We rent inspection equipment to harbours, fish farms and salvage crews, who use it hard and often unsupervised.
We need a tethered underwater inspection ROV with a gripper for our fleet.

1. About 100 units a year. It is a premium tool: cost matters, but less than days out of service.
2. Depth 350 m, in fresh water and in the sea; IP68.
3. At most 800 x 520 x 380 mm and 25 kg, for one person to carry. The carrying point takes 400 N upward.
4. It moves in every direction, and holds itself pitched or rolled beside a ship's hull. It makes at least 2 knots ahead.
5. The gripper opens to at least 110 mm, grips with 196 N (20 kgf) at its tips, and makes a full stroke within 8 s. It keeps its hold if power fails.
6. It brings objects of 5 kg to the surface.
7. The pilot sees ahead and sees the gripper's tips at the same time, with 10,000 lm of light.
8. Two laser dots 100 mm apart lie in the forward picture; our measuring software expects that distance.
9. It reads the distance ahead and the height over the bottom from 0.5 to 6 m.
10. One charge lasts two hours of normal inspection. The battery is exchanged on deck without tools and without opening the electronics. No more than 30 V on board, as divers work nearby.
11. It mates with our reels: a 6 mm tether with two wires and an M20 x 1 screw connector. Recovery may pull astern with 1,470 N.
12. If link or power is lost, it rises by itself. Our staff adjust it for fresh or sea water with hand tools.
13. It is set down on steel decks. A damaged thruster, lamp or gripper can be changed in our workshop with hand tools.

# The design

## What 350 m and a rental deck ask

At 350 m the sea presses with 3.5 MPa. The other load cases are 1,470 N astern at the tether's eye, 400 N at the handle, 196 N at the jaw tips, and knocks on deck.

## Six fixed thrusters for six motions

Six motions need at least six independent thrusts. Eight thrusters would simplify the mixing, but add two pods, two drivers and two hull ports. Swivelling thrusters would add wet joints. I take three fixed pairs:

- front: toed in 42°, raised 20°
- middle: fore and aft, 35° down
- rear: toed in 39°, 19° down

Each motor gives 0.35 N·m at 2,700 rpm, so 0.35 x 283 rad/s = 99 W. An ideal open propeller of 89.6 mm turns that into (2 x 1,000 x 0.0063 x 99²)^(1/3) = 50 N; I count on 30 N until a tank test.

- **Ahead:** 2 x 30 x (0.70 + 0.82 + 0.74) = 135 N, less what the rear pair loses by running in reverse. At 2 knots and with a drag coefficient of 1, the vehicle's outline (0.469 x 0.334 m) drags 500 x 1.03² x 0.157 = 83 N.
- **Pitch:** front and rear pairs give about 2 x 30 N x 0.146 m = 8.8 N·m. The estimated 13 mm between the centres of buoyancy and mass resists with at most 185 N x 0.013 m = 2.4 N·m.
- **Roll:** the middle pair, one ahead and one astern, gives about 2 x 30 N x 0.10 m = 6 N·m, and the others, which cancel its yaw and sway, add a little.

The sea pushes each 8 mm shaft inward with 3.5 x 50 mm² = 176 N, so a thrust ball bearing carries it. Two spring-energised seals stand in tandem. The motor is direct, with no gears.

## Two pressure hulls, not one

A single tube for electronics and battery would be 180 + 176 = 356 mm long, and every battery change would open the electronics. With 3 mm of wall on 128 mm, 2.6E(t/D)^2.5/(L/D − 0.07) gives buckling near 5.6 MPa. The separate 180 mm electronics hull reaches about 11.3 MPa. Its hoop stress is 3.5 x 128/6 = 75 MPa.

The bulkhead is weaker. Between a 16.5 mm power port and its neighbour 6.7 mm of metal remains from a 20 mm pitch. At 10 mm, a simply supported plate without holes would see 3 x 3.3 x 3.5 x (62.5² − 44²)/(8 x 10²) = 85 MPa there; times 20/6.7 that is about 255 MPa, against a typical yield of 275 and a guaranteed 240. So the bulkhead is 14 mm thick, for 255 x (10/14)² = 130 MPa. The extra 4 mm lie inside the hull: the power elbows have longer stems, and the board tray sits 4 mm further forward. The spigot ring helps, but the port ring must still be gauged under pressure. The battery's plug and the front lid come first, as both are 10 mm thick at the centre, where the plate sum gives 3 x 3.3 x 3.5 x 62.5²/(8 x 10²) = 169 MPa. The front lid also has two lead holes there, and counts on the camera head to stiffen it.

## Chassis and buoyancy

A load-bearing shell would put the tether's pull through printed seams. Instead an 8 mm keel, a 6 mm spine and five 8 mm ring frames carry the tether, the handle, the thrusters, the lamps and the gripper, and the shells are flooded covers.

Larger air hulls could float the vehicle, but would fill the middle and leave the corners unused. Fifteen foam floats use those corners. Their foam has no grade yet, and must keep its volume at 3.5 MPa. Trim weights hang on four keel ears. Each weighs 0.28 N in water, and they stack for the sea.

## A gripper that holds without current

A hydraulic cylinder needs a pump. A ball screw runs back under load and needs a brake. An 8 x 2 trapezoidal screw should lock itself.

The pin works 24.5 mm beside each jaw's pivot. The tips need 196 N x 115 mm = 22.5 N·m a jaw. The worst place is fully shut: 2 x 22,540 x 24.5/(24.5² + 6²) = 1,736 N in the rod, before slot friction. The drive is rated at 1,800 N and limited to 2,200 N. There the screw needs about 1.94 N·m of the gearmotor's 2.2. Rubber rings end the 23 mm stroke, which takes 5.8 s at 4 mm/s.

## Eyes, lamps and echoes

One camera looks ahead and one 30° down at the jaws, each behind a dome port. Tilting a single camera would lose one view. The lasers sit in one yoke, with both bores reamed in one set-up. Two 6,000 lm LEDs shine through 10 mm glass, which bears 1.2 x 3.5 x 22.8²/10² = 22 MPa at depth. One sonar looks ahead from the tower's nose, and one looks down through the belly.

## Power and leads

36 cells, six in series and six in parallel, give 21.6 V and 389 Wh, and 25.2 V when full. Two hours allow 194 W on average. The lamps take 91 W, video, cameras, sonars and modem 16 W, and 87 W remain, mostly for thrust.

Two 11 mm cables join battery and electronics hull. Twelve smaller leads enter the rear bulkhead through compression glands, so no wet connector sits at each thruster. The price is that a thruster change opens the hull.

## Pieces, materials and processes

| Pieces | Material | Process | What it asks of the shape |
|---|---|---|---|
| Shells, tower, bezel, belly, rear cap | PA12 | nylon powder printing, painted | mostly 2.5 mm walls; no tools at 100 a year |
| Propellers | PA12 | nylon powder printing | one body, three of each hand |
| Ducts and skirts, 600 a year each | PP-GF30 | injection moulding, welded together | drafted hub; the hollow floods |
| Hulls, lids, pods, lamp and gripper housings | 6061-T6 | turning, hard anodised | round seats, O-ring plugs |
| Arms, collars, jaws, camera head | 6061-T6 | milling | inside corners a cutter can reach |
| Keel, spine, frames | 6061-T6 | laser cutting, tapped | flat plates |
| Lattice, tray, sonar bracket | 5052-H32 | laser and one bend | bend clear of holes |
| Shafts, push rod | stainless 316 | turning; shafts ground | shoulders for bearings |
| Handle, tow loop | stainless 316 | bar bending | round bar |
| Skids, bumpers | acetal | milling | screwed on, replaceable |
| Floats | closed-cell foam | milling, sealed | every step open to a cutter |

Motors, bearings, seals, cells, gearmotor and screw, cameras, lasers, sonars, connectors and glands are bought.

## Assembly and repair

Thrusters, lamps, gripper and battery are built as units. Frames and floats go round the hull, which is bolted to the keel over the lower shells. Units are mounted next and their leads threaded through the glands. The board tray then slides in from the front, and the front lid with the camera head closes the hull. Upper shells, tower and battery come last.

To change a thruster, lamp or gripper together with its lead, tower, bezel and upper shells come off. With the two loose hatch floats and the battery out, a spanner reaches every gland; the laser yoke, the front lid with its camera head and the board tray come out at the front, so that the old lead can be unplugged. The new lead's bare end is threaded through its gland and crimped into its plug inside the hull. The battery itself needs only two thumb screws and two plug collars undone.

## Check against the brief

| Need | Verdict |
|---|---|
| 1 Cost | not costed, which stays open before release |
| 2 350 m, IP68 | to be tested; on the sums above the battery plug's centre sees 169 MPa of its guaranteed 240, and the bulkhead's port ring 130; the front lid counts on the camera head's stiffness, still to be worked out: beside its lead holes the plain sum doubles to 338, so it may have to grow inward; lasers, sonars, connectors, potted penetrators and relief valve still need a depth rating |
| 3 Size | met: about 709 x 469 x 334 mm over jaws, cable loops and handle, which leaves 46 mm of height for larger shells |
| 3 Mass | met: 20 kg rated, of 25 |
| 3 Handle, 400 N | met: 200 N a foot, 16 mm from its column, gives 3,200/30.6 = 105 MPa, of 160, in the lattice's weakest row of holes; beside a slot the spine sees 5,855/72 = 81 MPa, of 240 |
| 4 Motion, 2 knots | to be tested with grilles and larger shells; without them 135 N against 83 N and the tether's drag, which must be added |
| 5 Opening, stroke time, holding | opening and time met: 126 mm, 5.8 s; holding to be tested: the screw locks only while its thread friction stays above 2/(π x 7) = 0.09, though the 51:1 gearmotor also resists |
| 5 Grip, 196 N | to be tested; friction draws on the range between 1,800 and 2,200 N |
| 6 Lifting 5 kg | to be tested; expected nose down, with about 2 kg held level |
| 7 Views | lines of sight met: the tips lie 28° below the lower camera, which looks 30° down; both pictures at once over two wires to be tested |
| 7 Light | to be tested; 12,000 lm at the LEDs, less behind the glass |
| 8 Dots | met: 100 mm, adjustable |
| 9 Ranges | downward met, 0.4 to 7 m; forward to be tested, as that sonar looks through a 2.5 mm nylon cover |
| 10 Two hours | to be tested; at the full 39 A it lasts 28 minutes |
| 10 Exchange, voltage | met: two thumb screws and two collars, by hand; 25.2 V when full, of 30 |
| 11 Connector | met: M20 x 1, two poles |
| 11 Pull, 1,470 N | loop met on a cautious sum: taken as a ring, the loop's crown sees 1,470 x 10.5/π N·mm; in 5 mm bar that would be 400 MPa, above soft 316's yield, and in its 8 mm bar it is 400 x (5/8)³ = 98 MPa; each loop is proof-loaded; not shown for the spine, which at the tow post's front screws sees up to 1,470 x 19.5/132 = 217 MPa in bending and 11 in tension, of 240: that joint must be worked out before release |
| 12 Rising, trim | rising missed at the rated 20 kg, trim to be tested; the summed estimate is 19.0 kg for 19.05 litres, and at the full 20 kg it would sink; the floats must grow, and the shells with them, until the vehicle, weighed with its grilles, rises without its trim weights, which at 20 kg takes over 0.95 kg more lift; with 5 kg in its locked jaws it would still sink, so the buyer must say whether hauling it in by the tether will do |
| 13 Deck use, repair | repair met, with keys, spanners and a crimping tool; the hull must be leak-tested after each such change; deck use not shown: the skids keep the gripper's strap 7 mm clear, but knocks on skids and ducts need a sum |

The ducts carry no guards, so loose line can reach the propellers. So can a diver's fingers, which is a miss with divers nearby: each duct needs a grille at both ends, too fine for a finger. Its mesh has to be worked out, with a fixing that lets the propeller out, and the tank test must show what thrust it costs.

To the buyer: the model that follows still has the smaller floats and the open ducts. Both hold up its release for hire, as do the points left open in the table.

design.py (build123d, millimetres) builds the pieces and their assembly, and ends with product, the parts list, where each made piece names the folder of its shop programs. Part 1 of 5:

FILE: design.py
"""Six-thruster inspection ROV with a two-finger gripper. The nose points to -y; y = 0 lies just before the lamps' LEDs."""

import math
from collections import defaultdict
from functools import cache
from itertools import pairwise

from build123d import *


SIDES = (1, -1)
PITCH = {2: 0.4, 3: 0.5, 4: 0.7, 5: 0.8, 6: 1.0}  # ISO 261 coarse threads
CLEARANCE = {3: 3.4, 4: 4.5, 5: 5.5, 6: 6.6}  # ISO 273 medium
FINE_PITCH = 1.0  # of plugs and penetrators
PRESS, BEARING_PRESS = 0.06, 0.008  # interference of pressed seats and of ball bearings on their shafts

# Body: y, half width, bottom, top, fullness above and below, height of the widest line
BODY = [
    (-62, 63.5, 67, 211.5, 6.0, 2.2, 150),
    (-45, 67, 66.5, 218, 5.0, 2.15, 151),
    (-20, 79, 66, 228, 3.8, 2.1, 155),
    (5, 97, 66, 235.5, 3.1, 2.35, 160),
    (50, 111, 66, 245, 2.8, 2.7, 164),
    (120, 115, 66, 251, 2.55, 2.7, 165),
    (220, 115, 66, 252, 2.5, 2.6, 165),
    (300, 108, 67, 248, 2.35, 2.35, 161),
    (370, 95, 68, 241, 2.15, 2.15, 155),
    (432, 80.5, 69.5, 233, 2.0, 2.0, 151),
]
WALL, SEAM = 2.5, 0.2  # of the printed shells
SPLIT_Z = 170  # upper shells meet lower shells
JOINT_Y = 210  # each shell is printed in two lengths
LAP, LAP_INSETS, LAP_Y = 3, (1.1, 1.4), (-44, 316)  # half laps in the seams: length, the faces of lip and tongue under the skin, and the ends of the long ones
TAIL_Y = 425
WING_X, WING_TOP, WING_UNDER, WING_ROOT_UNDER = 159.5, 237.5, 183, 172
WING_FRONT, WING_NOSE_Z, WING_CREASE, WING_KNEE_X = -20, 213, 50, 114
WING_TIP_FRONT, WING_TIP_REAR, WING_ROOT_REAR, WING_EDGE = 27, 165, 204, 4
TROUGH_R, DUCT_ROOM_R, LAMP_TROUGH_R = 44, 58, 37
ARCH, ARCH_R, ARCH_BACK, BLEND = (102, 162), 27.5, -8, 6  # the recess in a wing's front round its arm; wings and blisters meet the body in a blend
BLISTER_Z, BLISTER_X, BLISTER_REAR_X, BLISTER_FRONT = (112, 175), 110, 88, 345
SHELL_SCREWS = {"front": (78, 200), "rear": (85, 185)}  # x, and height of the seat on the frame

# Bezel and camera head
FACE_Y, KINK_Z, CHIN_ANGLE = -59, 137, 30
BEZEL_RIM, BEZEL_DEPTH, FRAME_T = 4, 9, 3
UPPER_LENS_Z, LOWER_LENS_DOWN = 175, 23.5
RECESS, RECESS_FLOOR, OPENING, RECESS_DEPTH = (90, 41), (66, 30.5), (48.5, 22), 5
LASER_X, LASER_Z, LASER_D, LASER_L = 50, 190.5, 10, 30
YOKE_Y, YOKE_T, YOKE_SCREW_X = (-43, -25), 5, 15
BEZEL_SCREWS = [(52.5, 117), (-52.5, 117), (0, 88)]
BEZEL_BOSS = 6.5  # behind the screws' heads
HEAD_W, HEAD_TOP, HEAD_CHIN, HEAD_FLANGE_W, HEAD_FLANGE_T = 50, 196, 41, 80, 7
HEAD_SCREWS = [(x, z) for x in (-33, 33) for z in (-33, 33)]
WINDOW_FRAME, FRAME_SCREWS = (50, 37), [(x, z) for x in (-20.5, 20.5) for z in (-14, 14)]
LENS_RING_D, LENS_D, GLASS_D, GLASS_T, DOME_H, CAMERA_D, CAMERA_L = 25.5, 19, 32, 3, 12, 23, 32

# Tower
TOWER_FOOT_Z, TOWER_TOP, TOWER_SEAM_Y, TOWER_BEND_Y, TOWER_SLOPE, TOWER_EDGE = 225, 291, 47, 262, 6.5, 4.5
TOWER_FOOT, TOWER_CROWN = (-10, 59.5, 404, 42), (7.5, 43.5, 388, 28.5)  # front y, half width at the seam, rear y, half width there
BEAD_W, BEAD_H, TOWER_CORNER = 4, 6.5, 8  # the blend in which the tower meets the body, and the radius of its rear corners
LATTICE_T, LATTICE_INSET, LATTICE_PITCH, LATTICE_HOLE = 3, 6, 10.5, 7.5
COVER_Z, COVER_END, COVER_CORNER = (240, 275), 23, 6
COLUMN_Y = (124, 244)
HANDLE_D, HANDLE_Y, HANDLE_TOP, HANDLE_R = 12, (140, 228), 334, 16
NOSE_SCREWS = [(28, 39), (-28, 39)]
TETHER_Y, TETHER_D, TETHER_TOP, TETHER_FLAT = 352, 28, 303, 5
TOW_Z, TOW_D, TOW_T, TOW_SCREW, TOW_WIRE, TOW_WIDTH, TOW_REACH = 253.5, 38, 4, 11, 8, 21, 24
SONAR_Z, ALTIMETER_Y, SONAR_D, SONAR_T = 258, 305, 30, 14
SONAR_Y, BRACKET_T, BRACKET_R, BRACKET_TOP = TOWER_SEAM_Y - 3, 2, 2, SONAR_Z + 11  # the front sonar's back, and its bracket on the spine

# Belly
BELLY_Y, BELLY_Z, BELLY_HALF = (264, TAIL_Y), (18, 100), (44.5, 57.5)
BELLY_KNEES = [(TAIL_Y, 59), (413, 33), (392, 18)]
BELLY_SCREWS = [(x, y) for x in (-12, 12) for y in (282, 380)]
BELLY_DRAIN_Y, BELLY_DRAIN_D = (282, 389), 5  # in the floor, before and behind the float
POWER_X, POWER_Z, POWER_D = 38.5, 60, 11

# Pressure hulls
HULL_Z, HULL_D, HULL_BORE, HULL_Y, BATTERY_Y = 151, 128, 122, (16, 196), (246, 422)
LID_D, LID_T, LID_DISH, LID_SPIGOT, LID_EAR_R, LID_CORD = 130, 10, 111, 13, 71, 2.5
BULKHEAD_IN = 4  # the bulkhead, weakened by its ports, is so much thicker than the front lid
TRAY_Y = HULL_Y[1] - BULKHEAD_IN  # the bulkhead's inner face, which carries the tray
LID_GROOVES, BATTERY_GROOVES, BATTERY_SPIGOT, BATTERY_SCREW_DEPTH = (2, 7.5), (11.8, 16.8), 22, 5
BATTERY_MOUTH = (123.4, 8.5, 11)  # a wider bore, its depth and the end of its cone: the O-rings pass the screws' holes untouched
LID_PORTS = [(x, z) for x in (-47.5, 47.5) for z in (-9, 9)]
PORT_R, POWER_PORT_R, PORT_COUNT, PORT_D, PORT_SEAT, WET_THREAD = 46, 42, 14, 8, 14.5, 10
HEAD_SEAL, HEAD_LEADS = 62, (24, -3.5)
TRAY_T, TRAY_W, TRAY_Z, TRAY_FRONT, TRAY_FLANGE, TRAY_SCREWS = 2, 96, 139, 36, (56, 36), [(-18, 18), (18, 18)]
TRAY_PINS, TRAY_PIN_D, TRAY_PIN_DEPTH, TRAY_EARS = [(-9, 18), (9, 18)], 4, 5, (-146, -30)  # the ears ride in the hull, and the pins bring the screws' holes in line
BOARD_T, MAIN_BOARD, MAIN_BOARD_Y, STANDOFF_H = 1.6, (90, 130), 108, 8
MAIN_BOARD_HOLES = [(x, y) for x in (-40, 40) for y in (-60, 60)]
MODULE_Y, MODULE_HOLES = (72, 142), [(-30, 0), (30, 0)]

# Battery, 6S6P of 18650 cells
CELL_D, CELL_L, BMS_GAP, BMS_D, BMS_PADS, PACK_VOLTS = 18.4, 65, 10, 106, 20, 21.6
CELL_RINGS = [(20.5, 6, 0), (40, 12, 15)]  # radius, count, first angle
HOLDER_D, HOLDER_T, HOLDER_BOSS, TIE_R, BUS_T, COVER_T = 110.5, 3, 3, 49, 0.3, 0.5
HOLDER_LIP, HOLDER_WINDOW, HOLDER_BORE = 1.2, (26.6, 91), 16  # lips inside and outside the bus plates bear the cells' ends
TIE_ANGLES = (90, 210, 330)
LID_FLANGE_T, PLUG_FLANGE_T, LID_FLOOR, LATCH_R, BUS_R = 8, 4, 8, 71, (14, 44.5)
LID_WELL, PLUG_WELL = (58, LID_T - LID_FLANGE_T), (96, LID_T - PLUG_FLANGE_T)  # diameter, and where the floor lies
CAP_D, CAP_DEPTH, CAP_WELL, CAP_FLOOR, CAP_BLEND = 158, 42, (140, 61), 9, 3.5
CAP_SCREWS = [(x, z) for x in (-56.5, 56.5) for z in (-23, 23)]
STRAP_SCREWS = [(x, z) for x in (-25.5, 25.5) for z in (-55.5, 55.5)]
STRAP_WAIST, STRAP_HEAD, STRAP_STEP, STRAP_END, STRAP_T, LATCH_NOTCH = 34, 65, 47.5, 66, 4, 38
PLUG_X, PLUG_COLLAR_D, SOCKET_D, SOCKET_FLANGE, RECEPTACLE_D, TAIL_PLAY = 42.5, 32, 20, (32, 3), 18, 0.3
SOCKET_SCREWS, SOCKET_PINS = [(x, z) for x in (-12, 12) for z in (-12, 12)], [(0, 4.2, 3.5), (0, -4.2, 3.5), (6, 0, 1), (-6, 0, 1)]  # plus, minus, wake and data
SENSED_CELLS, THERMISTOR, THERMISTOR_PADS = (120, 60), (25, 3.6, 0.5), 7.2  # in each bank a thermistor lies on the inner cell at this angle, where the pack is hottest
VALVE_AT, RAIL_D, RAIL_R, RAIL_ANGLES, RAIL_SPIGOT = (0, -44), 8, 68.4, (240, 300), (4.2, 6)

# Chassis
PLATE_T, RING_R, FRAME_FOOT, FRAME_CROWN = 8, 74, 18, 15
FRAME_Y = {"front": 16, "middle": 106, "bulkhead": 188, "battery": 331, "rear": 414}  # front faces
KEEL_TOP, KEEL_HALF, KEEL_SCREW_X = 65, 19, 11
SPINE_Z, SPINE_T, SPINE_SCREW_X = 231, 6, 9
FLOOR_SCREW_Y = {"front": (40, 170), "rear": (250, 360)}
DROP_Y, LEAD_Y = 230, 238  # cables pass keel and spine at the first, and turn off their glands at the second
BRIDGE_Y, BRIDGE_T = 183, 3  # the upper front shell is screwed to the spine here
POST_T, POST_W, POST_SEAT = 16, 10, 10
FLOAT_GAP = 0.7
TRIM_X, TRIM_Y, TRIM_D, TRIM_T, TRIM_EAR = 39, (135, 220), 30, 6, 12  # weights on the keel's ears
ANODE_Y, ANODE_D, ANODE_T = 177, 25, 8

# Thrusters: middle of the duct's mouth, toe-in and rise of the pod
STATIONS = {"front": (162, -2, 132, 42, 20), "middle": (176.5, 166, 145, 0, -35), "rear": (167, 374, 160, 141, -19)}
DUCT_D, DUCT_L, DUCT_THROAT, DUCT_EXIT, STRUT_T, STRUT_PHASE = 110, 48, 92, 97, 4.5, 22.5
POD_D, POD_FACE, POD_END, NECK_D, DUCT_SCREW_R = 46, 19, 86, 22, 15
POD_THREAD, POD_BORE, CARRIER_SEAT, CARRIER_Z, DRIVER_Z, DRIVER_D, DRIVER_PADS = 40, 36.5, 38, 63, 70, 34, 12.5
SEAL_Z, SEAL_W, FRONT_BEARING_Z, ROTOR_Z, STATOR_Z, STATOR_L, REAR_BEARING_Z = 3.5, 4, 15.5, 29.5, 34, 20, 51
SEAL_D, BACK_UP_BORE, BACK_UP_T, SEAL_WEB = (18, 16), 8.3, 1.5, 2  # outer and inner seal; a washer backs the first and the pod's web the second, 0.16 off the chrome
INNER_SEAL_Z = SEAL_Z + SEAL_W + BACK_UP_T
SHAFT_THRUST_Z, SHAFT_THRUST_W, GUARD_Z, CARRIER_NOTCH = 56, 4.5, (54.5, 56), (9.5, 12)
FRONT_SEAT_D, REAR_SEAT_D, REAR_SEAT_END = 16.01, 13.01, REAR_BEARING_Z + 4.5  # H7 seats in which the outer rings of the 688 and the MR137 slide; the latter takes no thrust
SHAFT_D, STUB_D, SEAL_TRACK_Z, DRIVE_PIN_Z, HUB_Z, SHAFT_END, END_PLAY, STATOR_BORE, ROTOR_HUB = 8, 7, 2.5, -3, (-29, -1), -40, 0.2, 16, 12
TRACK_D = 7.94  # the seals' track under its hard chrome; plated it is 7.98, within the seals' 8 h9, and the 688 slips over it
REAR_SHAFT_D = 7  # the MR137's bore; its C3 play outlasts the press fit
PROP_D, PROP_PITCH, BLADES = 89.6, 70, 3
BUTTON_D, CAP_END, DOME_END, CAP_STUD_R, CAP_STUD_Z, CAP_STUD_SEAT, DRAIN_X, DRAIN_D = 29, 95, 107, 21.5, 89.6, 7.1, 37, 4.2
COLLAR_Z, COLLAR_D, COLLAR_W, COLLAR_BOSS, COLLAR_BOSS_W = 58, 55, 32, 44, 22
LUG_X, LUG_T, SLIT, LUG_SCREW_X, LUG_SCREW_Z, ARM_SCREW = 41, 5.5, 1.5, 34.5, 9, 10.5
FRONT_ARM_W, FRONT_ARM_END, FRONT_ARM_FOOT, FRONT_ARM_SCREW, FOOT_SEAT = 28, 61, 45, (52, 9), 17
MIDDLE_ARM, MIDDLE_ARM_END, MIDDLE_ARM_SCREWS = (28, 23), 82, (87, 101)
REAR_ARM_H, REAR_ARM_T, REAR_ARM_SCREW_X, REAR_ARM_SCREW = 30, 8, 75, 9
LEAD_ROOM = 6  # a front arm is held so far ahead of its frame, while its lead is drawn through
GROMMET_HOLE, RELIEF_HOLE, RELIEF_Y, INSERT_D = 10.5, 14, (408, 418), 5

# Lamps and skids
LAMP_X, LAMP_Z, LAMP_D, LAMP_BORE, LAMP_THREAD, LAMP_Y, LAMP_TAIL = 91, 62.5, 65, 59, 60, (12, 300), 20
LAMP_FACE, LAMP_BEZEL_END, LAMP_MOUTH, LAMP_GLASS, LAMP_GLASS_Z, LED_D, FLUTE_Z = 14.5, -6.5, 47, (56, 10), 2.5, 16, 5.5
REFLECTOR_D, REFLECTOR_Z, LED_Z, LED_T, PAD_T, LED_HOLDER, LED_SCREW_R = 45.4, -1.2, -3, 1.6, 0.5, (44, 1.5), 18
LAMP_FLOOR, LAMP_DRIVER_D, LAMP_PORT_Y, LAMP_BAND, GASKET_T = -14, 46, 234, (53, 18), 0.5  # the band is a thicker wall round the port: bore and length
RING_Y, RING_T, RING_D, RING_SCREW_X = (68, 246), 12, 73, (38, 49)
SKID_X, SKID_T, SKID_Y, SKID_H, SKID_SCREW_Z, SKID_RIB_PITCH = 87, 6, (26, 330), 22, 15, 4
BUMPER_Y, BUMPER_T, BUMPER_SCREW_Y = (168, 298), 14, (193, 273)

# Gripper
GRIP_Z, GRIP_D, GRIP_BORE, GRIP_THREAD, GRIP_Y = 33, 42, 33, 36, (-48, 172)
HEAD_FACE_Y, PIVOT_X, PIVOT_Y, FORK_LUG_R, FORK_T = -62.5, 24.5, -89, 7.5, 7
JAW_T, JAW_PLAY, PRONG_T, PIN_Y, PIN_D, PRONG_STEP = 18, 0.2, 15, -106, 6, 3
JAW_BACK = [(35, -82, 6), (54, -110, 40), (66.5, -136, 30), (66.5, -170, 30), (57, -194, 6), (33.5, -204, 0.8)]
JAW_BITE = [(43.5, -184, 22), (44, -157, 12), (12.5, -103.5)]
JAW_HUB = [(PIVOT_X - 9, PIVOT_Y - 4, 4), (PIVOT_X - 9, PIVOT_Y + 9, 8.5), (PIVOT_X + 4, PIVOT_Y + 9, 4)]
JAW_CUT, PRONG_ROOT, PRONG_SCREWS = [(30, -150), (70, -175)], [(30, -143), (70, -150)], [(58.5, -158), (48, -151.5)]
JAW_POCKETS = [[(28, -113, 2.5), (33, -96, 2.5), (38.5, -96, 2.5), (51.5, -115, 30), (58.5, -132, 2.5), (42, -138.5, 2.5)], [(44.5, -144, 2.5), (61, -137.5, 2.5), (61, -171, 20), (53, -190, 2.5), (44.5, -194, 2.1), (51, -180, 20), (51, -158, 20)]]
JAW_POCKET_DEPTH, JAW_EDGE = 4, 0.6
JAW_RELIEF = [(5, -143), (26.4, -106.5, 12), (26.4, -93.2, 9.5), (5, -90.5)]  # room for the other jaw's arm
TOOTH_PITCH, TOOTH_R, TOOTH_START = 3.2, 2.1, 19
STROKE = (-11, 12)  # of the rod: jaws shut, jaws 125 apart
BUFFER_T, BUFFER_PROUD, BUFFER_D = 4, 1, (17, 22)  # rubber rings in the head's front and back end the stroke
ROD_D, ROD_THREAD, ROD_SHOULDER_Y, ROD_HEAD_Y, CLEVIS_W, CLEVIS_BACK = 10, 8, HEAD_FACE_Y - BUFFER_PROUD + STROKE[0], (-21.5, 19), 12, -83
LEAD, SCREW_Y, DRIVE_WALL_Y, THRUST_Y, GEARMOTOR_Y, GEARMOTOR_SCREW_R = 2, -5, 44, (41, 50), 79, 12
SCREW_D, SCREW_COLLAR, ROD_BUSH, LINER_T, DOWEL = 8, (12, 3), (12, 8), 1.5, (6, 5)  # the prongs' dowel sleeves: diameter, and depth in a prong
LINER_GLUE = 0.07  # bond line round a slot's liner
CLAMP_Y, CLAMP_D, CLAMP_HALF, CLAMP_SCREW_X, CLAMP_SCREW_Y = (48, 88), 52, 31, 26.5, (55, 81)


# ---------------------------------------------------------------- sketches, holes and places

def sin(degrees):
    return math.sin(math.radians(degrees))


def cos(degrees):
    return math.cos(math.radians(degrees))


def tan(degrees):
    return math.tan(math.radians(degrees))


def polar(radius, degrees):
    return radius * cos(degrees), radius * sin(degrees)


def outline(corners):
    """A face through corners (u, v). A third number rounds that corner, or chamfers it if negative."""
    points, runs = [Vector(c[0], c[1]) for c in corners], []
    for k, (corner, here) in enumerate(zip(corners, points)):
        back, on = (points[k - 1] - here).normalized(), (points[(k + 1) % len(points)] - here).normalized()
        size, half = corner[2] if len(corner) > 2 else 0, back.get_angle(on) / 2
        cut = size / tan(half) if size > 0 else -size
        crown = here + (back + on).normalized() * (size / sin(half) - size) if size > 0 else None
        runs.append((here + back * cut, crown, here + on * cut))
    edges = []
    for (start, crown, end), following in zip(runs, runs[1:] + runs[:1]):
        if start != end:
            edges.append(Edge.make_three_point_arc(start, crown, end) if crown else Edge.make_line(start, end))
        if end != following[0]:
            edges.append(Edge.make_line(end, following[0]))
    face = Face(Wire(edges))
    return face if face.normal_at().Z > 0 else -face


def both_sides(corners):
    """Half an outline, and its mirror image about u = 0."""
    return [*corners, *((-c[0], *c[1:]) for c in reversed(corners) if c[0])]


def rectangle(u0, u1, v0, v1, radius=0):
    return [(u0, v0, radius), (u1, v0, radius), (u1, v1, radius), (u0, v1, radius)]


def centred(width, height, radius=0):
    return rectangle(-width / 2, width / 2, -height / 2, height / 2, radius)


def turn(corners, mode=Mode.ADD):
    """Revolves a half section of (diameter, z) corners about z."""
    revolve(Plane.XZ * outline([(c[0] / 2, *c[1:]) for c in corners]), Axis.Z, mode=mode)


def prism(corners, start, end, along="z", mode=Mode.ADD):
    """Extrudes an outline in (x, y) along z, in (x, z) along y, in (y, z) along x, or along the normal of a plane."""
    plane, way = {"z": (Plane.XY, 1), "y": (Plane.XZ, -1), "x": (Plane.YZ, 1)}[along] if isinstance(along, str) else (along, 1)
    face = corners if isinstance(corners, Face) else outline(corners)
    extrude(plane.offset(way * start) * face, end - start, dir=plane.z_dir * way, mode=mode)


def rod(diameter, start, end, mode=Mode.ADD):
    """A cylinder along z at each active location."""
    add(Solid.make_cylinder(diameter / 2, abs(end - start), Plane.XY.offset(min(start, end))), mode=mode)


def hole_of(steps):
    """Cuts (diameter, z) steps, which start at the mouth, at each active location."""
    corners = [(0, steps[0][1]), *((d / 2, z) for d, z in steps)] + [(0, steps[-1][1])] * bool(steps[-1][0])
    add(Solid.revolve(Plane.XZ * outline(corners), 360, Axis.Z), mode=Mode.SUBTRACT)


def drilled(diameter, depth, above=0):
    """A hole that ends in the point of a 118 degree drill."""
    hole_of([(diameter, above), (diameter, -depth), (0, -depth - diameter / 2 / tan(59))])


def tapped(size, depth, above=0):
    """A blind thread, with its tap drill two pitches deeper."""
    core, floor = size - PITCH[size], depth + 2 * PITCH[size]
    hole_of([(size, above), (size, -depth), (core, -depth), (core, -floor), (0, -floor - core / 2 / tan(59))])


def through(diameter, depth, above=0):
    hole_of([(diameter, above), (diameter, -depth)])


def counterbored(size, depth, above):
    """A clearance hole, with room above its seat for an ISO 4762 head."""
    bore = {3: 6, 4: 7.5, 5: 9.5, 6: 11}[size]
    hole_of([(bore, above), (bore, 0), (CLEARANCE[size], 0), (CLEARANCE[size], -depth)])


def countersunk(size, depth, above=0):
    """A clearance hole for an ISO 10642 head."""
    head, shank = 2.24 * size, CLEARANCE[size]
    hole_of([(head, above)] * bool(above) + [(head, 0), (shank, (shank - head) / 2), (shank, -depth)])


def at(point, up=(0, 0, 1)):
    return Location(Plane(point, z_dir=up))


def ahead(x, y, z):
    """A place whose z points forward and whose y points up."""
    return Location(Plane((x, y, z), x_dir=(1, 0, 0), z_dir=(0, -1, 0)))


def astern(x, y, z):
    """A place whose z points aft and whose y points up."""
    return Location(Plane((x, y, z), x_dir=(-1, 0, 0), z_dir=(0, 1, 0)))


def below(x, y, z):
    """A place whose z points down."""
    return Pos(x, y, z) * Rot(0, 180, 0)


# A threaded plug with one O-ring closes pods, lamps and gripper
PLUG_GROOVE, PLUG_THREAD, SOCKET_THREAD_DEPTH, SOCKET_DEPTH, PLUG_CORD = (1.7, 3.8), (7.5, 13.5), (7, 14), 16, 1.5


def plug(thread, face, way):
    """Corners from the flange's face to the thread's end; way is the side of that face on which the plug lies."""
    land, groove, relief = thread + 0.92, thread - 1.5, thread - 1.6
    steps = [(land, 0), (land, PLUG_GROOVE[0]), (groove, PLUG_GROOVE[0]), (groove, PLUG_GROOVE[1]), (land, PLUG_GROOVE[1]), (land, 5.5),
             (relief, 5.5), (relief, PLUG_THREAD[0]), (thread, PLUG_THREAD[0]), (thread, PLUG_THREAD[1], -0.6)]
    return [(d, face + way * depth, *corner) for d, depth, *corner in steps]


def socket(thread, face, way):
    """Corners from the mouth to the floor of the thread's relief."""
    start, end = SOCKET_THREAD_DEPTH
    steps = [(thread + 1, 0, -0.5), (thread + 1, start), (thread, start), (thread, end), (thread + 0.4, end), (thread + 0.4, SOCKET_DEPTH)]
    return [(d, face + way * depth, *corner) for d, depth, *corner in steps]


def thread_of(size, start, end, male, pitch=FINE_PITCH):
    """A thread between two heights on z, or between two points."""
    ends = [[0, 0, e] if isinstance(e, (int, float)) else list(e) for e in (start, end)]
    return {"male": male, "d": size, "pitch": pitch, "from": ends[0], "to": ends[1]}


def plug_thread(size, face, way):
    return thread_of(size, face + way * PLUG_THREAD[1], face + way * PLUG_THREAD[0], True)


def socket_thread(size, face, way):
    return thread_of(size, *(face + way * depth for depth in SOCKET_THREAD_DEPTH), False)


def thruster(station, side=1):
    """A thruster's plane: z runs from the duct toward the pod's cap, x from its arm toward the collar's lugs."""
    x, y, z, toe, rise = STATIONS[station]
    axis = Vector(-side * sin(toe) * cos(rise), -cos(toe) * cos(rise), sin(rise))
    out = axis.cross(axis.cross(Vector(0, 1, 0)) if station == "front" else Vector(0, 0, 1)).normalized()
    return Plane((side * x, y, z), x_dir=out * math.copysign(1, out.X * side), z_dir=axis)


def arm_face(station, side=1):
    """The face on which collar and arm meet: z points into the arm, x along the pod."""
    pod = thruster(station, side)
    return Plane(pod.from_local_coords((-COLLAR_BOSS, 0, COLLAR_Z)), x_dir=pod.z_dir, z_dir=-pod.x_dir)


def front_foot(side=1):
    """The front arm's plane: its origin lies on the frame, abreast of the collar; x runs inward along the frame, y aft."""
    pod = thruster("front", side)
    centre = pod.from_local_coords((0, 0, COLLAR_Z))
    inward = Vector(pod.z_dir.X, 0, pod.z_dir.Z).normalized()
    return Plane((centre.X, FRAME_Y["front"], centre.Z), x_dir=inward, z_dir=inward.cross(Vector(0, 1, 0)))


def lens_planes(depth=0):
    """The upper and the lower camera's plane, so deep behind the bezel's face."""
    upper = Plane(ahead(0, FACE_Y, UPPER_LENS_Z))
    lower = Plane((0, FACE_Y + LOWER_LENS_DOWN * sin(CHIN_ANGLE), KINK_Z - LOWER_LENS_DOWN * cos(CHIN_ANGLE)), x_dir=(1, 0, 0), z_dir=(0, -cos(CHIN_ANGLE), -sin(CHIN_ANGLE)))
    return upper.offset(-depth), lower.offset(-depth)


def face_y(z, depth):
    """Where the bezel's face, or a face so deep behind it, lies at a height."""
    return FACE_Y + depth + max(KINK_Z + depth * tan(CHIN_ANGLE / 2) - z, 0) * tan(CHIN_ANGLE)


def before_face(depth):
    """In (y, z), all that lies ahead of a face so deep behind the bezel's."""
    return [(-90, 260), (face_y(260, depth), 260), (FACE_Y + depth, KINK_Z + depth * tan(CHIN_ANGLE / 2), 20 - depth), (face_y(40, depth), 40), (-90, 40)]


# ---------------------------------------------------------------- the skin

def body_row(y):
    """The body's sizes at y, on smooth curves through the rows."""
    rates = [[(v - u) / (b[0] - a[0]) for u, v in zip(a, b)] for a, b in zip(BODY, BODY[1:])]
    slopes = [rates[0], *([2 * p * q / (p + q) if p * q > 0 else 0 for p, q in zip(a, b)] for a, b in zip(rates, rates[1:])), rates[-1]]
    k = min(max(sum(row[0] <= y for row in BODY) - 1, 0), len(BODY) - 2)
    step = BODY[k + 1][0] - BODY[k][0]
    t = (y - BODY[k][0]) / step
    return [(1 + 2 * t) * (1 - t) ** 2 * a + t * (1 - t) ** 2 * step * p + t * t * (3 - 2 * t) * b + t * t * (t - 1) * step * q
            for a, b, p, q in zip(BODY[k], BODY[k + 1], slopes[k], slopes[k + 1])]


def body_section(y, inset):
    _, half, low, high, above, under, widest = body_row(y)
    lean = [math.hypot(1, b - a) for a, b in zip(body_row(y - 0.5), body_row(y + 0.5))]
    half, low, high = half - inset * lean[1], low + inset * lean[2], high - inset * lean[3]
    points = []
    for angle in range(-90, 270, 10):
        power, height = (above, high - widest) if sin(angle) > 0 else (under, widest - low)
        reach = (abs(cos(angle)) ** power + abs(sin(angle)) ** power) ** (-1 / power)
        points.append(Vector(half * reach * cos(angle), y, widest + height * reach * sin(angle)))
    return Wire(Edge.make_spline(points, periodic=True, parameters=list(range(len(points) + 1))))


@cache
def body(inset=0):
    first, last, count = BODY[0][0], BODY[-1][0], 26
    return Solid.make_loft([body_section(first + (last - first) * k / count, inset) for k in range(count + 1)])


@cache
def wing(inset=0):
    """The right wing, hollowed for the front pod and for both ducts."""
    tip, front, root = WING_X - inset, WING_FRONT + inset, 45
    rise = (WING_TOP - WING_NOSE_Z) / (WING_CREASE - WING_FRONT)
    with BuildPart() as part:
        prism([(root, front), (WING_KNEE_X - 0.4 * inset, front, 25), (tip, WING_TIP_FRONT + 0.4 * inset, 8), (tip, WING_TIP_REAR - 0.7 * inset, 8), (root, WING_ROOT_REAR - inset)], SPLIT_Z - 10, WING_TOP + 5)
        nose = WING_NOSE_Z - inset * math.hypot(1, rise)
        prism([(WING_FRONT - 5, SPLIT_Z - 5), (WING_FRONT - 5, nose - 5 * rise), (WING_FRONT + (WING_TOP - inset - nose) / rise, WING_TOP - inset, 30), (JOINT_Y + 5, WING_TOP - inset), (JOINT_Y + 5, SPLIT_Z - 5)], 0, WING_X + 5, "x", Mode.INTERSECT)
        brow = [e for e in part.edges() if e.bounding_box().min.Z > SPLIT_Z and e.bounding_box().max.X > root + 1 and e.bounding_box().size.X < WING_X - root - 20 and e.bounding_box().size.Y > 0.1]
        brow += [e for e in part.edges() if e.bounding_box().min.Z > SPLIT_Z and e.bounding_box().size.X > 20 and (e.bounding_box().max.Y < front + 1 or e.bounding_box().max.Y > WING_TIP_REAR)]
        fillet(set(brow), max(WING_EDGE - inset, 1.5))
        prism([(0, SPLIT_Z - 15), (0, WING_ROOT_UNDER + inset), (112, WING_ROOT_UNDER + inset), (135, WING_UNDER + inset), (170, WING_UNDER + inset), (170, SPLIT_Z - 15)], WING_FRONT - 5, JOINT_Y + 5, "y", Mode.SUBTRACT)
        with Locations(astern(ARCH[0], 0, ARCH[1])):
            rod(2 * (ARCH_R + inset), WING_FRONT - 5, ARCH_BACK + inset, Mode.SUBTRACT)
        with Locations(thruster("front")):
            rod(2 * (TROUGH_R + inset), -20, 130, Mode.SUBTRACT)
        with Locations(thruster("front"), thruster("middle")):
            rod(2 * (DUCT_ROOM_R + inset), -DUCT_L - 4 - inset, 3 + inset, Mode.SUBTRACT)
    return part.part


@cache
def blister(inset=0):
    """The fairing over the right rear arm."""
    face = arm_face("rear").offset(inset - WALL - 0.4)
    face_at = lambda x: face.origin.Y + (face.origin.X - x) * face.z_dir.X / face.z_dir.Y
    outer, inner = BLISTER_X - inset, BLISTER_REAR_X - inset
    with BuildPart() as part:
        prism([(62, TAIL_Y + 2 if not inset else TAIL_Y - inset), (inner, TAIL_Y + 2 if not inset else TAIL_Y - inset), (inner, face_at(inner), 2), (outer, face_at(outer), 2),
               (outer, BLISTER_FRONT + 15, 20), (84 - inset, BLISTER_FRONT - 25), (62, BLISTER_FRONT - 25)], BLISTER_Z[0] + inset, BLISTER_Z[1] - inset)
        if not inset:
            prism([(outer - 4, BLISTER_Z[1] + 1), (outer + 1, BLISTER_Z[1] - 4), (outer + 1, BLISTER_Z[1] + 1)], BLISTER_FRONT - 30, TAIL_Y, "y", Mode.SUBTRACT)
    return part.part


def body_x(y, z):
    """Half the body's width at a height."""
    _, half, low, high, above, under, widest = body_row(y)
    power, height = (above, high - widest) if z > widest else (under, widest - low)
    return half * (1 - (abs(z - widest) / height) ** power) ** (1 / power)


def blend_section(corner, on_body, on_flat):
    """A hollow arc between a point on the body and one on a flat face, closed within the wall."""
    ways = [(end - corner).normalized() for end in (on_body, on_flat)]
    out, angle = (ways[0] + ways[1]).normalized(), ways[0].get_angle(ways[1]) / 2
    hollow = corner + out * ((on_flat - corner).length * (1 - sin(angle)) / cos(angle) + 0.1)
    start, end = on_body - out * 0.2, on_flat - out * 0.2
    return Wire([Edge.make_three_point_arc(start, hollow, end), *Wire.make_polygon([end, end - out, corner - out * 1.2, start - out, start], close=False).edges()])


@cache
def wing_blend():
    """Down the corner between the right wing's front and the body."""
    sections = []
    for z, size in ((181, 0.5), (187, 1), (194, 1), (201, 0.9), (208, 0.5)):
        corner, y = Vector(body_x(WING_FRONT, z), WING_FRONT, z), WING_FRONT - 0.85 * BLEND * size
        sections.append(blend_section(corner, Vector(body_x(y, z), y, z), corner + Vector(BLEND * size, 0, 0)))
    return Solid.make_loft(sections)


@cache
def blister_blend():
    """Along the corner between the right blister's top and the body."""
    top, sections = BLISTER_Z[1], []
    for y, size in ((BLISTER_FRONT + 5, 0.4), (365, 0.8), (385, 0.8), (405, 0.8), (TAIL_Y, 0.8)):
        corner, z = Vector(body_x(y, top), y, top), top + BLEND * size
        sections.append(blend_section(corner, Vector(body_x(y, z), y, z), corner + Vector(BLEND * size, 0, 0)))
    return Solid.make_loft(sections)


def pair(shape):
    return [shape, shape.mirror(Plane.YZ)]


def lamp_troughs(inset):
    with Locations(*(astern(side * LAMP_X, 0, LAMP_Z) for side in SIDES)):
        rod(2 * (LAMP_TROUGH_R + inset), -30, LAMP_Y[1] + LAMP_TAIL + 60, Mode.SUBTRACT)


@cache
def skin(inset, front, upper):
    """The solid outside of one of the four shells; with an inset, the room in it, which runs on past its seams."""
    past = 5 if inset else -SEAM / 2
    ys = (-70, JOINT_Y + past) if front else (JOINT_Y - past, TAIL_Y + 5 * bool(inset))
    zs = (SPLIT_Z - past - 20 * bool(inset), 270) if upper else (50, SPLIT_Z + past)
    with BuildPart() as part:
        add(body(inset))
        if front and upper:
            add(pair(wing(inset)))
        if not front:
            add(pair(blister(inset)))
        prism(rectangle(-170, 170, *zs), *ys, "y", Mode.INTERSECT)
        if not upper:
            lamp_troughs(inset)
    return part.part


@cache
def lap(front, upper, tongue):
    """The tongues that a shell carries, or the rebates for those of its neighbours. The lower shells enter the upper ones, the front shells the rear ones"""
    play = 0 if tongue else 0.3
    ys = (LAP_Y[0] - play, JOINT_Y + 1 - 5 * tongue) if front else (JOINT_Y - 1 + 5 * tongue, LAP_Y[1] + play)
    with BuildPart() as part:
        if upper != tongue:
            prism(rectangle(-130, 130, SPLIT_Z - 1, SPLIT_Z + LAP + play), *ys, "y")
        if front == tongue:
            prism(rectangle(-130, 130, *((SPLIT_Z - 1 + 5 * tongue, 270) if upper else (50, SPLIT_Z + 1 - 2 * tongue))), JOINT_Y - 1, JOINT_Y + LAP + play, "y")
        add(body(LAP_INSETS[tongue]), mode=Mode.INTERSECT)
        if not upper:
            lamp_troughs(LAP_INSETS[tongue])
    return part.part


def hollow_skin(front, upper):
    add(skin(0, front, upper))
    if front or not upper:
        add(lap(front, upper, True))
    add(skin(WALL, front, upper), mode=Mode.SUBTRACT)
    if upper or not front:
        add(lap(front, upper, False), mode=Mode.SUBTRACT)
    if front:
        prism(before_face(BEZEL_RIM + SEAM), -90, 90, "x", Mode.SUBTRACT)


def front_arm_notches(way, ahead_by=0):
    """Room for the front arms, drawn out up (1) or down (-1) to the seam, and forward."""
    for side in SIDES:
        face = arm_face("front", side)
        moves = [Vector(0, y, z) for y in {0, -ahead_by} for z in (0, 30 * way)]
        corners = [(u + move.dot(face.x_dir), v + move.dot(face.y_dir)) for u, v, _ in centred(COLLAR_W + 2, FRONT_ARM_W + 2) for move in moves]
        prism(convex(corners), -12, 34, face, Mode.SUBTRACT)


def convex(points):
    """The corners of the points' convex hull."""
    def chain(row):
        kept = []
        for p in row:
            while len(kept) > 1 and (kept[-1][0] - kept[-2][0]) * (p[1] - kept[-2][1]) <= (kept[-1][1] - kept[-2][1]) * (p[0] - kept[-2][0]) + 1e-6:
                kept.pop()
            kept.append(p)
        return kept[:-1]
    return chain(sorted(points)) + chain(sorted(points, reverse=True))


@cache
def shell_wells(name):
    """The two wells in which an upper shell is screwed to a frame."""
    with BuildPart() as part:
        with Locations(*shell_seats(name)):
            rod(12, 0, 60)
        add(skin(WALL / 2, name == "front", True), mode=Mode.INTERSECT)
    return part.part


def shell_seats(name):
    x, seat = SHELL_SCREWS[name]
    return [Pos(side * x, FRAME_Y["front" if name == "front" else "battery"] + PLATE_T / 2, seat) for side in SIDES]


def make_upper_front_shell():
    with BuildPart() as part:
        hollow_skin(True, True)
        add(pair(wing_blend()))
        add(shell_wells("front"))
        with Locations(*(seat * Pos(0, 0, 3) for seat in shell_seats("front"))):
            hole_of([(8.2, 60), (8.2, 0), (CLEARANCE[4], 0), (CLEARANCE[4], -4)])
        prism(rectangle(-FRAME_CROWN - 2, FRAME_CROWN + 2, FRAME_Y["front"] - 4, JOINT_Y + 9, 3), SPINE_Z - 10, 270, mode=Mode.SUBTRACT)  # the spine's slot
        low, inner, top = SPINE_Z + SPINE_T, FRAME_CROWN + 1, body_row(BRIDGE_Y)[3] - WALL + 0.5
        prism(both_sides([(inner + WALL, low), (inner + WALL, top), (inner, top), (inner, low + BRIDGE_T)]), BRIDGE_Y - 5, BRIDGE_Y + 5, "y")
        with Locations((0, BRIDGE_Y, low + BRIDGE_T)):
            through(CLEARANCE[4], BRIDGE_T)
        front_arm_notches(-1)
    return part.part


def make_upper_rear_shell():
    with BuildPart() as part:
        hollow_skin(False, True)
        add(pair(blister_blend()))
        add(shell_wells("rear"))
        with Locations(*(seat * Pos(0, 0, 3) for seat in shell_seats("rear"))):
            hole_of([(8.2, 60), (8.2, 0), (CLEARANCE[4], 0), (CLEARANCE[4], -4)])
        prism(rectangle(-FRAME_CROWN - 2, FRAME_CROWN + 2, COLUMN_Y[1] - 8, TAIL_Y + 9, 3), SPINE_Z - 10, 270, mode=Mode.SUBTRACT)  # the spine's slot
        low = SPINE_Z + SPINE_T + 0.5
        prism(rectangle(-FRAME_CROWN - 9, FRAME_CROWN + 9, TETHER_Y + 12, TETHER_Y + 28, 3), low, low + 5)  # a tie across it
    return part.part


def shell_floor(name, frames):
    """Pads that stand on the keel, and slots for the frames' feet"""
    with Locations(*((0, y, KEEL_TOP) for y in FLOOR_SCREW_Y[name])):
        rod(16, 0, 7)
        through(CLEARANCE[4], 1, 8)
    for frame in frames:
        prism(rectangle(-FRAME_FOOT - 1, FRAME_FOOT + 1, FRAME_Y[frame] - 0.5, FRAME_Y[frame] + PLATE_T + 0.5 + 5 * (frame == "rear")), 60, 85, mode=Mode.SUBTRACT)


def bezel_seats():
    """Where the bezel's screws bear."""
    return [ahead(x, face_y(z, 0) + 7, z) for x, z in BEZEL_SCREWS]


@cache
def bezel_bosses():
    """Lugs behind the bezel that take its screws"""
    with BuildPart() as part:
        for (x, z), seat in zip(BEZEL_SCREWS, bezel_seats()):
            web = rectangle(min(x, 1.5 * x) - 4.5, max(x, 1.5 * x) + 4.5, z - 4.5, z + 4.5, 4) if x else rectangle(-4.5, 4.5, 60, z + 4.5, 4)
            prism(web, seat.position.Y + BEZEL_BOSS, seat.position.Y + 16, "y")
        prism(before_face(BEZEL_DEPTH), -90, 90, "x", Mode.SUBTRACT)
        add(body(WALL / 2), mode=Mode.INTERSECT)
    return part.part


def make_lower_front_shell():
    with BuildPart() as part:
        hollow_skin(True, False)
        add(bezel_bosses())
        with Locations(*bezel_seats()):
            through(2.8, 18)
        shell_floor("front", ("front", "middle", "bulkhead"))
        front_arm_notches(1, LEAD_ROOM)
        for side in SIDES:  # for the lower screws of the front arms
            x, z = min(front_arm_holes(side), key=lambda hole: hole[1])
            prism(rectangle(x - 4.5, x + 4.5, HULL_Z + z - 4.5, SPLIT_Z + 15, 4.4), FACE_Y + 20, 0, "y", Mode.SUBTRACT)
        centre, (wide, high) = arm_face("middle").origin, MIDDLE_ARM
        for x in (MIDDLE_ARM_END - 2, -MIDDLE_ARM_END - 38):
            prism([(u + centre.Y, v + centre.Z - 1.5, 2) for u, v, _ in centred(wide + 1, high + 4)], x, x + 40, "x", Mode.SUBTRACT)
    return part.part

def make_lower_rear_shell():
    with BuildPart() as part:
        hollow_skin(False, False)
        shell_floor("rear", ("battery", "rear"))
        for side in SIDES:
            prism(centred(COLLAR_W + 1, COLLAR_BOSS_W + 1, 6), -6, 0.5, arm_face("rear", side), Mode.SUBTRACT)
            prism(rectangle(side * POWER_X - 12, side * POWER_X + 12, BELLY_Y[0], FRAME_Y["battery"] - 2, 7), 60, 90, mode=Mode.SUBTRACT)  # battery cables and their elbows
            with Locations((side * LAMP_X, LAMP_PORT_Y, LAMP_Z + LAMP_D / 2)):
                through(PORT_SEAT + 2, 0, 16)
        prism(rectangle(-14, 14, DROP_Y - 9, DROP_Y + 9, 4), 60, 85, mode=Mode.SUBTRACT)  # gripper and altimeter cables
    return part.part


@cache
def bezel_plug():
    """The bezel's back, which enters the shells"""
    with BuildPart() as part:
        prism(before_face(BEZEL_DEPTH), -90, 90, "x")
        prism(before_face(BEZEL_RIM - 1), -95, 95, "x", Mode.SUBTRACT)
        add(body(WALL + 1.5), mode=Mode.INTERSECT)
    return part.part


def make_bezel():
    with BuildPart() as part:
        add(body())
        prism(before_face(0), -90, 90, "x", Mode.SUBTRACT)
        fillet([e for e in part.edges() if e.bounding_box().max.Y < 0 and e.geom_type != GeomType.LINE], 1.8)
        prism(before_face(BEZEL_RIM), -90, 90, "x", Mode.INTERSECT)
        add(bezel_plug())
        for plane in lens_planes():
            step = [size + 6 for size in OPENING]
            loft([plane.offset(0.01) * outline(centred(*RECESS, 1.5)), plane.offset(-RECESS_DEPTH) * outline(centred(*RECESS_FLOOR, 1.5))], ruled=True, mode=Mode.SUBTRACT)
            loft([plane.offset(0.01 - RECESS_DEPTH) * outline(centred(step[0], step[1] - 1, 1)), plane.offset(-BEZEL_DEPTH + 1) * outline(centred(*OPENING, 1))], ruled=True, mode=Mode.SUBTRACT)
            prism(centred(*OPENING, 1), -BEZEL_DEPTH - 0.5, -BEZEL_DEPTH + 1, plane, Mode.SUBTRACT)
            with Locations(plane):
                through(LENS_RING_D + 2.6, BEZEL_DEPTH + 0.5)
        with Locations(*(ahead(side * LASER_X, FACE_Y, LASER_Z) for side in SIDES)):
            hole_of([(7, 1), (7, 0.5 - BEZEL_RIM), (LASER_D + 2.5, 0.5 - BEZEL_RIM), (LASER_D + 2.5, -BEZEL_DEPTH - 1)])
        with Locations(*bezel_seats()):
            rod(9.5, 0, -BEZEL_BOSS)
            hole_of([(7.2, 12), (7.2, 0), (3.8, 0), (3.8, -8)])
    return part.part


def tower_plan(z, inset):
    """Front y, half width at the seam, rear y and half width there, at a height."""
    t = (z - TOWER_FOOT_Z) / (TOWER_TOP - TOWER_FOOT_Z)
    return [a + (b - a) * t + way * inset for a, b, way in zip(TOWER_FOOT, TOWER_CROWN, (1, -1, -1, -1))]


def nose_face(z, inset, end=TOWER_SEAM_Y - SEAM):
    """The round front of the tower at a height."""
    front, half = tower_plan(z, inset)[:2]
    arc = Edge.make_ellipse(half, end - front, Plane((0, end, z)), 180, 360)
    return Face(Wire([arc, Edge.make_line(arc @ 1, arc @ 0)]))


def tower_face(z, inset, start=TOWER_SEAM_Y, level=None):
    _, half, rear, rear_half = tower_plan(z, inset)
    return Pos(0, 0, z if level is None else level) * outline(both_sides([(half, start), (rear_half, rear, max(TOWER_CORNER - inset, 3))]))


def over_tower(depth):
    """In (y, z), all that lies above the tower's top, or above a level so deep under it."""
    top = TOWER_TOP - depth
    return [(-20, top), (TOWER_BEND_Y, top), (430, top - (430 - TOWER_BEND_Y) * tan(TOWER_SLOPE)), (430, 320), (-20, 320)]


@cache
def nose_solid(inset):
    with BuildPart() as part:
        loft([nose_face(z, inset) for z in (TOWER_FOOT_Z - 1, TOWER_TOP)], ruled=True)
    return part.part


def body_top(x, y):
    _, half, _, high, above, _, widest = body_row(y)
    return widest + (high - widest) * (1 - (abs(x) / half) ** above) ** (1 / above)


def bead_section(wall, out):
    """The blend's section; wall gives the tower's (x, y) at a height, and out is the way off it."""
    z = TOWER_FOOT_Z
    for _ in range(4):
        z = body_top(*wall(z))
    place = lambda up, off: Vector(*wall(z + up), z + up) + out * off
    toe = body_top(*tuple(place(0, BEAD_W))[:2]) - z + 1.3
    crest, lip = place(BEAD_H, -0.3), place(toe, BEAD_W)
    hollow = (crest + lip) * 0.39 + place(1.3, 0) * 0.22
    return Wire([Edge.make_three_point_arc(crest, hollow, lip), *Wire.make_polygon([lip, place(toe - 2.5, BEAD_W + 0.8), place(-1.2, -1.5), place(BEAD_H, -1.5), crest], close=False).edges()])


@cache
def nose_bead():
    back = TOWER_SEAM_Y - SEAM
    wall = lambda angle: lambda z: (tower_plan(z, 0)[1] * cos(angle), back - (back - tower_plan(z, 0)[0]) * sin(angle))
    return Solid.make_loft([bead_section(wall(angle), Vector(cos(angle), -sin(angle))) for angle in range(0, 181, 15)])


@cache
def side_bead():
    """It runs along the tower's side, round its rear corner, and into the tow eye's boss."""
    def wall(share, angle=0, inward=0):
        """So far along the side; then so far round the corner, and so far along the back."""
        def at_height(z):
            _, half, rear, rear_half = tower_plan(z, 0)
            y = TOWER_SEAM_Y + (rear - TOWER_CORNER - TOWER_SEAM_Y) * share
            x = half + (rear_half - half) * (y - TOWER_SEAM_Y) / (rear - TOWER_SEAM_Y)
            return x - TOWER_CORNER * (1 - cos(angle)) - inward, y + TOWER_CORNER * sin(angle)
        return bead_section(at_height, Vector(cos(angle), sin(angle)))
    runs = [wall(k / 8) for k in range(9)], [wall(1, angle) for angle in range(0, 91, 30)], [wall(1, 90, inward) for inward in (0, 7, 14)]
    with BuildPart() as part:
        for sections in runs:
            add(Solid.make_loft(sections))
    return part.part


def cover_outline(grow):
    """The sonar cover seen from the side. Its seam is cut straight across the nose, so that both walls end in full thickness."""
    low, high, end, corner = COVER_Z[0] - grow, COVER_Z[1] + grow, COVER_END + grow, COVER_CORNER + grow
    return [(-20, low), (end, low, corner), (end, high, corner), (-20, high)]


COVER_SCREWS = [(side * 27, 256) for side in SIDES]


def make_tower_nose():
    back = TOWER_SEAM_Y - SEAM
    with BuildPart() as part:
        loft([nose_face(TOWER_FOOT_Z, 0), nose_face(TOWER_TOP, 0)], ruled=True)
        fillet(part.edges().group_by(Axis.Z)[-1].filter_by(GeomType.LINE, reverse=True).sort_by(Axis.Y)[0], TOWER_EDGE)
        add(nose_bead())
        loft([nose_face(z, WALL + 1.5, back - WALL) for z in (TOWER_FOOT_Z - 1, TOWER_TOP - LATTICE_T - 5)], ruled=True, mode=Mode.SUBTRACT)
        prism(Pos(0, 0, -TOWER_TOP) * nose_face(TOWER_TOP, LATTICE_INSET - 0.3, TOWER_SEAM_Y), TOWER_TOP - LATTICE_T, TOWER_TOP + 1, mode=Mode.SUBTRACT)
        prism(rectangle(-21, 21, 21, back - WALL - 1, 3), TOWER_TOP - 12, TOWER_TOP, mode=Mode.SUBTRACT)
        prism(cover_outline(0.3), -70, 70, "x", Mode.SUBTRACT)
        add(body(-0.3), mode=Mode.SUBTRACT)
        with Locations(*((x, y, TOWER_TOP - LATTICE_T) for x, y in NOSE_SCREWS)):
            rod(7, -1, -11)
            through(2.3, 10)
        prism(rectangle(-FRAME_CROWN - 1, FRAME_CROWN + 1, TOWER_FOOT_Z, SONAR_Z + SONAR_D / 2 + 1, 3), back - WALL - 1, back, "y", Mode.SUBTRACT)  # it passes over the sonar
        with Locations(*(ahead(x, back - WALL, z) for x, z in COVER_SCREWS)):
            through(3.3, WALL)
    return part.part


@cache
def cover_posts():
    with BuildPart() as part:
        with Locations(*(ahead(x, TOWER_SEAM_Y - SEAM - WALL, z) for x, z in COVER_SCREWS)):
            rod(7, 0, 50)
        add(nose_solid(1.2), mode=Mode.INTERSECT)
    return part.part


def make_sonar_cover():
    with BuildPart() as part:
        add(nose_solid(0.3))
        add(nose_solid(0.3 + WALL), mode=Mode.SUBTRACT)
        prism(cover_outline(0), -70, 70, "x", Mode.INTERSECT)
        add(body(-0.6), mode=Mode.SUBTRACT)
        add(cover_posts())
        with Locations(*(astern(x, TOWER_SEAM_Y - SEAM - WALL, z) for x, z in COVER_SCREWS)):
            through(2.3, 10)
    return part.part


@cache
def tower_room(inset):
    with BuildPart() as part:
        loft([tower_face(z, inset, TOWER_SEAM_Y - 1) for z in (TOWER_FOOT_Z - 1, TOWER_TOP)], ruled=True)
        prism(over_tower(LATTICE_T + inset), -70, 70, "x", Mode.SUBTRACT)
    return part.part


@cache
def lattice_bed():
    with BuildPart() as part:
        prism(tower_face(TOWER_TOP - 3, LATTICE_INSET + 0.4, TOWER_SEAM_Y - 1, 0), 260, 300)
        prism(over_tower(LATTICE_T + 0.05), -70, 70, "x", Mode.INTERSECT)
    return part.part


def make_tower():
    post_y, spine_top = FRAME_Y["rear"] + PLATE_T, SPINE_Z + SPINE_T
    with BuildPart() as part:
        loft([tower_face(z, 0) for z in (TOWER_FOOT_Z, TOWER_TOP + 1)], ruled=True)
        prism(over_tower(0), -70, 70, "x", Mode.SUBTRACT)
        fillet([e for e in part.edges() if e.bounding_box().min.Z > 270 and e.bounding_box().max.Y > TOWER_SEAM_Y + 1 and abs(e.center().Y - TOWER_BEND_Y) > 1], TOWER_EDGE)
        prism(rectangle(-TOW_D / 2 - 1, TOW_D / 2 + 1, TOWER_FOOT_Z, TOW_Z + TOW_D / 2 + 1)[:2] + rectangle(-TOW_D / 2 - 1, TOW_D / 2 + 1, TOWER_FOOT_Z, TOW_Z + TOW_D / 2 + 1, TOW_D / 2)[2:], 385, post_y - SEAM, "y")
        add(pair(side_bead()))
        add(tower_room(WALL), mode=Mode.SUBTRACT)
        prism(tow_post_outline(1.5, TOWER_FOOT_Z - 1), 380, post_y, "y", Mode.SUBTRACT)
        add(body(-0.3), mode=Mode.SUBTRACT)
        add(lattice_bed(), mode=Mode.SUBTRACT)
        bays = [TOWER_SEAM_Y - 12, *COLUMN_Y, TOWER_CROWN[2] - 8]
        for start, end in zip(bays, bays[1:]):
            half = [TOWER_CROWN[1] + (TOWER_CROWN[3] - TOWER_CROWN[1]) * (y - TOWER_SEAM_Y) / (TOWER_CROWN[2] - TOWER_SEAM_Y) - LATTICE_INSET - 4 for y in (start, end)]
            prism(both_sides([(half[0], start + 7, 4), (half[1], end - 7, 4)]), 268, TOWER_TOP, mode=Mode.SUBTRACT)
        with Locations(*((0, y, spine_top) for y in COLUMN_Y)):
            rod(12, 0, TOWER_TOP - LATTICE_T - spine_top)
            through(CLEARANCE[5], 1, 60)
    return part.part


def tow_post_outline(grow, foot):
    half, top = FRAME_CROWN + grow, TOW_Z + FRAME_CROWN + 1 + grow
    return both_sides([(half, foot), (half, top, half - 0.5)])


@cache
def belly_solid(inset):
    (low, high), (narrow, wide) = BELLY_Z, BELLY_HALF
    knees = [(y - inset, z + inset * k / 2) for k, (y, z) in enumerate(BELLY_KNEES)]
    with BuildPart() as part:
        prism(both_sides([(narrow - inset, low + inset, 4 - inset), (wide - inset, high + inset)]), BELLY_Y[0] - 1, BELLY_Y[1] + 1, "y")
        prism([(BELLY_Y[1] - inset, high + 5), *knees[:2], (knees[2][0] - 1.4, knees[2][1] - 1), (BELLY_Y[0] + 12 + inset, low + inset - 1), (BELLY_Y[0] + inset, 45), (BELLY_Y[0] + inset, high + 5)], -70, 70, "x", Mode.INTERSECT)
    return part.part


def relief_seats():
    return [ahead(side * POWER_X, RELIEF_Y[0], POWER_Z) for side in SIDES]


@cache
def relief_bosses():
    """They hold the strain reliefs of the battery cables"""
    with BuildPart() as part:
        with Locations(*relief_seats()):
            rod(RELIEF_HOLE + 8, 0, RELIEF_Y[0] - TAIL_Y)
        add(belly_solid(WALL / 2), mode=Mode.INTERSECT)
    return part.part


def make_belly():
    low, keel = BELLY_Z[0], KEEL_TOP - PLATE_T
    with BuildPart() as part:
        add(belly_solid(0))
        add(belly_solid(WALL), mode=Mode.SUBTRACT)
        add(relief_bosses())
        add(body(-0.3), mode=Mode.SUBTRACT)
        prism(rectangle(-70, 70, 88, 110), BELLY_Y[0] - 1, 380, "y", Mode.SUBTRACT)
        for k in range(-4, 5):
            prism(rectangle(k * 10.2 - 2, k * 10.2 + 2, ALTIMETER_Y + 20, BELLY_KNEES[2][0] - 20, 1.5), low - 4, low + 1)
        with Locations(*((x, y, keel) for x, y in BELLY_SCREWS)):
            rod(12, 0, low + 1 - keel)
            hole_of([(CLEARANCE[4], 1), (CLEARANCE[4], -4), (8, -4), (8, -50)])
        for start, end in ((BELLY_Y[0] - 1, BELLY_Y[0] + 5), (TAIL_Y - 10, TAIL_Y - WALL + 0.3)):
            prism(rectangle(-KEEL_HALF - 0.5, KEEL_HALF + 0.5, keel - 0.3, 80), start, end, "y", Mode.SUBTRACT)
        with Locations(astern(0, BELLY_Y[0], keel - 4)):
            through(8, 1, 5)  # altimeter cable
        with Locations((0, ALTIMETER_Y, low + SONAR_T - 2)):
            rod(SONAR_D + 6, WALL, 3 - SONAR_T)
            hole_of([(12.3, WALL + 1), (12.3, 0), (SONAR_D + 1, 0), (SONAR_D + 1, -SONAR_T)])
        with Locations(*((0, y, low + WALL) for y in BELLY_DRAIN_Y)):  # the sea runs out on deck
            through(BELLY_DRAIN_D, WALL + 1, WALL)
        with Locations(*relief_seats()):
            hole_of([(RELIEF_HOLE, 0), (RELIEF_HOLE, RELIEF_Y[0] - RELIEF_Y[1]), (POWER_D + 2, RELIEF_Y[0] - RELIEF_Y[1]), (POWER_D + 2, RELIEF_Y[0] - TAIL_Y - 1)])
        for side in SIDES:  # each battery cable is pressed down a slot behind it
            prism(rectangle(side * POWER_X - 4.5, side * POWER_X + 4.5, POWER_Z, BELLY_Z[1]), RELIEF_Y[0] - 1, TAIL_Y + 1, "y", Mode.SUBTRACT)
    return part.part


def dome(inset, start=-1):
    """The half section of the rear cap's dome, from the lid's face."""
    radius, height = CAP_D / 2 - inset, CAP_DEPTH - inset
    arc = Edge.make_ellipse(radius, height, Plane.XY, 0, 90)
    return Plane.XZ * Face(Wire([arc, *Wire.make_polygon([(0, height), (0, start), (radius, start), (radius, 0)], close=False).edges()]))


def strap_outline(grow):
    waist, head = STRAP_WAIST / 2 + grow, STRAP_HEAD / 2 + grow
    upper = [(waist, STRAP_STEP - grow, 2), (head, STRAP_STEP - grow, 3), (head, STRAP_END - 3 + grow, 3), (LATCH_NOTCH / 2, STRAP_END + grow)]
    return both_sides([(u, -v, *r) for u, v, *r in reversed(upper)] + upper)


@cache
def strap_layer(grow):
    with BuildPart() as part:
        prism(strap_outline(grow), 1, CAP_DEPTH + 3)
        revolve(dome(STRAP_T - 0.5), Axis.Z, mode=Mode.SUBTRACT)
    return part.part


STRAP_SEAT, STRAP_BOSS, STRAP_PLAY = 20, 9, 1  # the bosses of the printed straps find their holes in the printed cap, 122 apart, with this play


@cache
def cap_room():
    """The hollow under the dome, above and below the well"""
    with BuildPart() as part:
        revolve(dome(STRAP_T + WALL), Axis.Z)
        prism(centred(CAP_D, CAP_WELL[1] + 2 * WALL), CAP_FLOOR - 4, CAP_DEPTH, mode=Mode.SUBTRACT)
        for way in SIDES:
            prism(rectangle(-LATCH_NOTCH / 2 - WALL, LATCH_NOTCH / 2 + WALL, way * (LATCH_R - 7 - WALL), way * CAP_D), -3, CAP_DEPTH, mode=Mode.SUBTRACT)
        with Locations(*STRAP_SCREWS, *CAP_SCREWS):
            rod(13, -3, CAP_DEPTH, Mode.SUBTRACT)
    return part.part


@cache
def cap_well():
    with BuildPart() as part:
        prism(centred(*CAP_WELL, 20), CAP_FLOOR, CAP_DEPTH + 1)
        fillet(part.edges().group_by(Axis.Z)[0], CAP_BLEND)
    return part.part
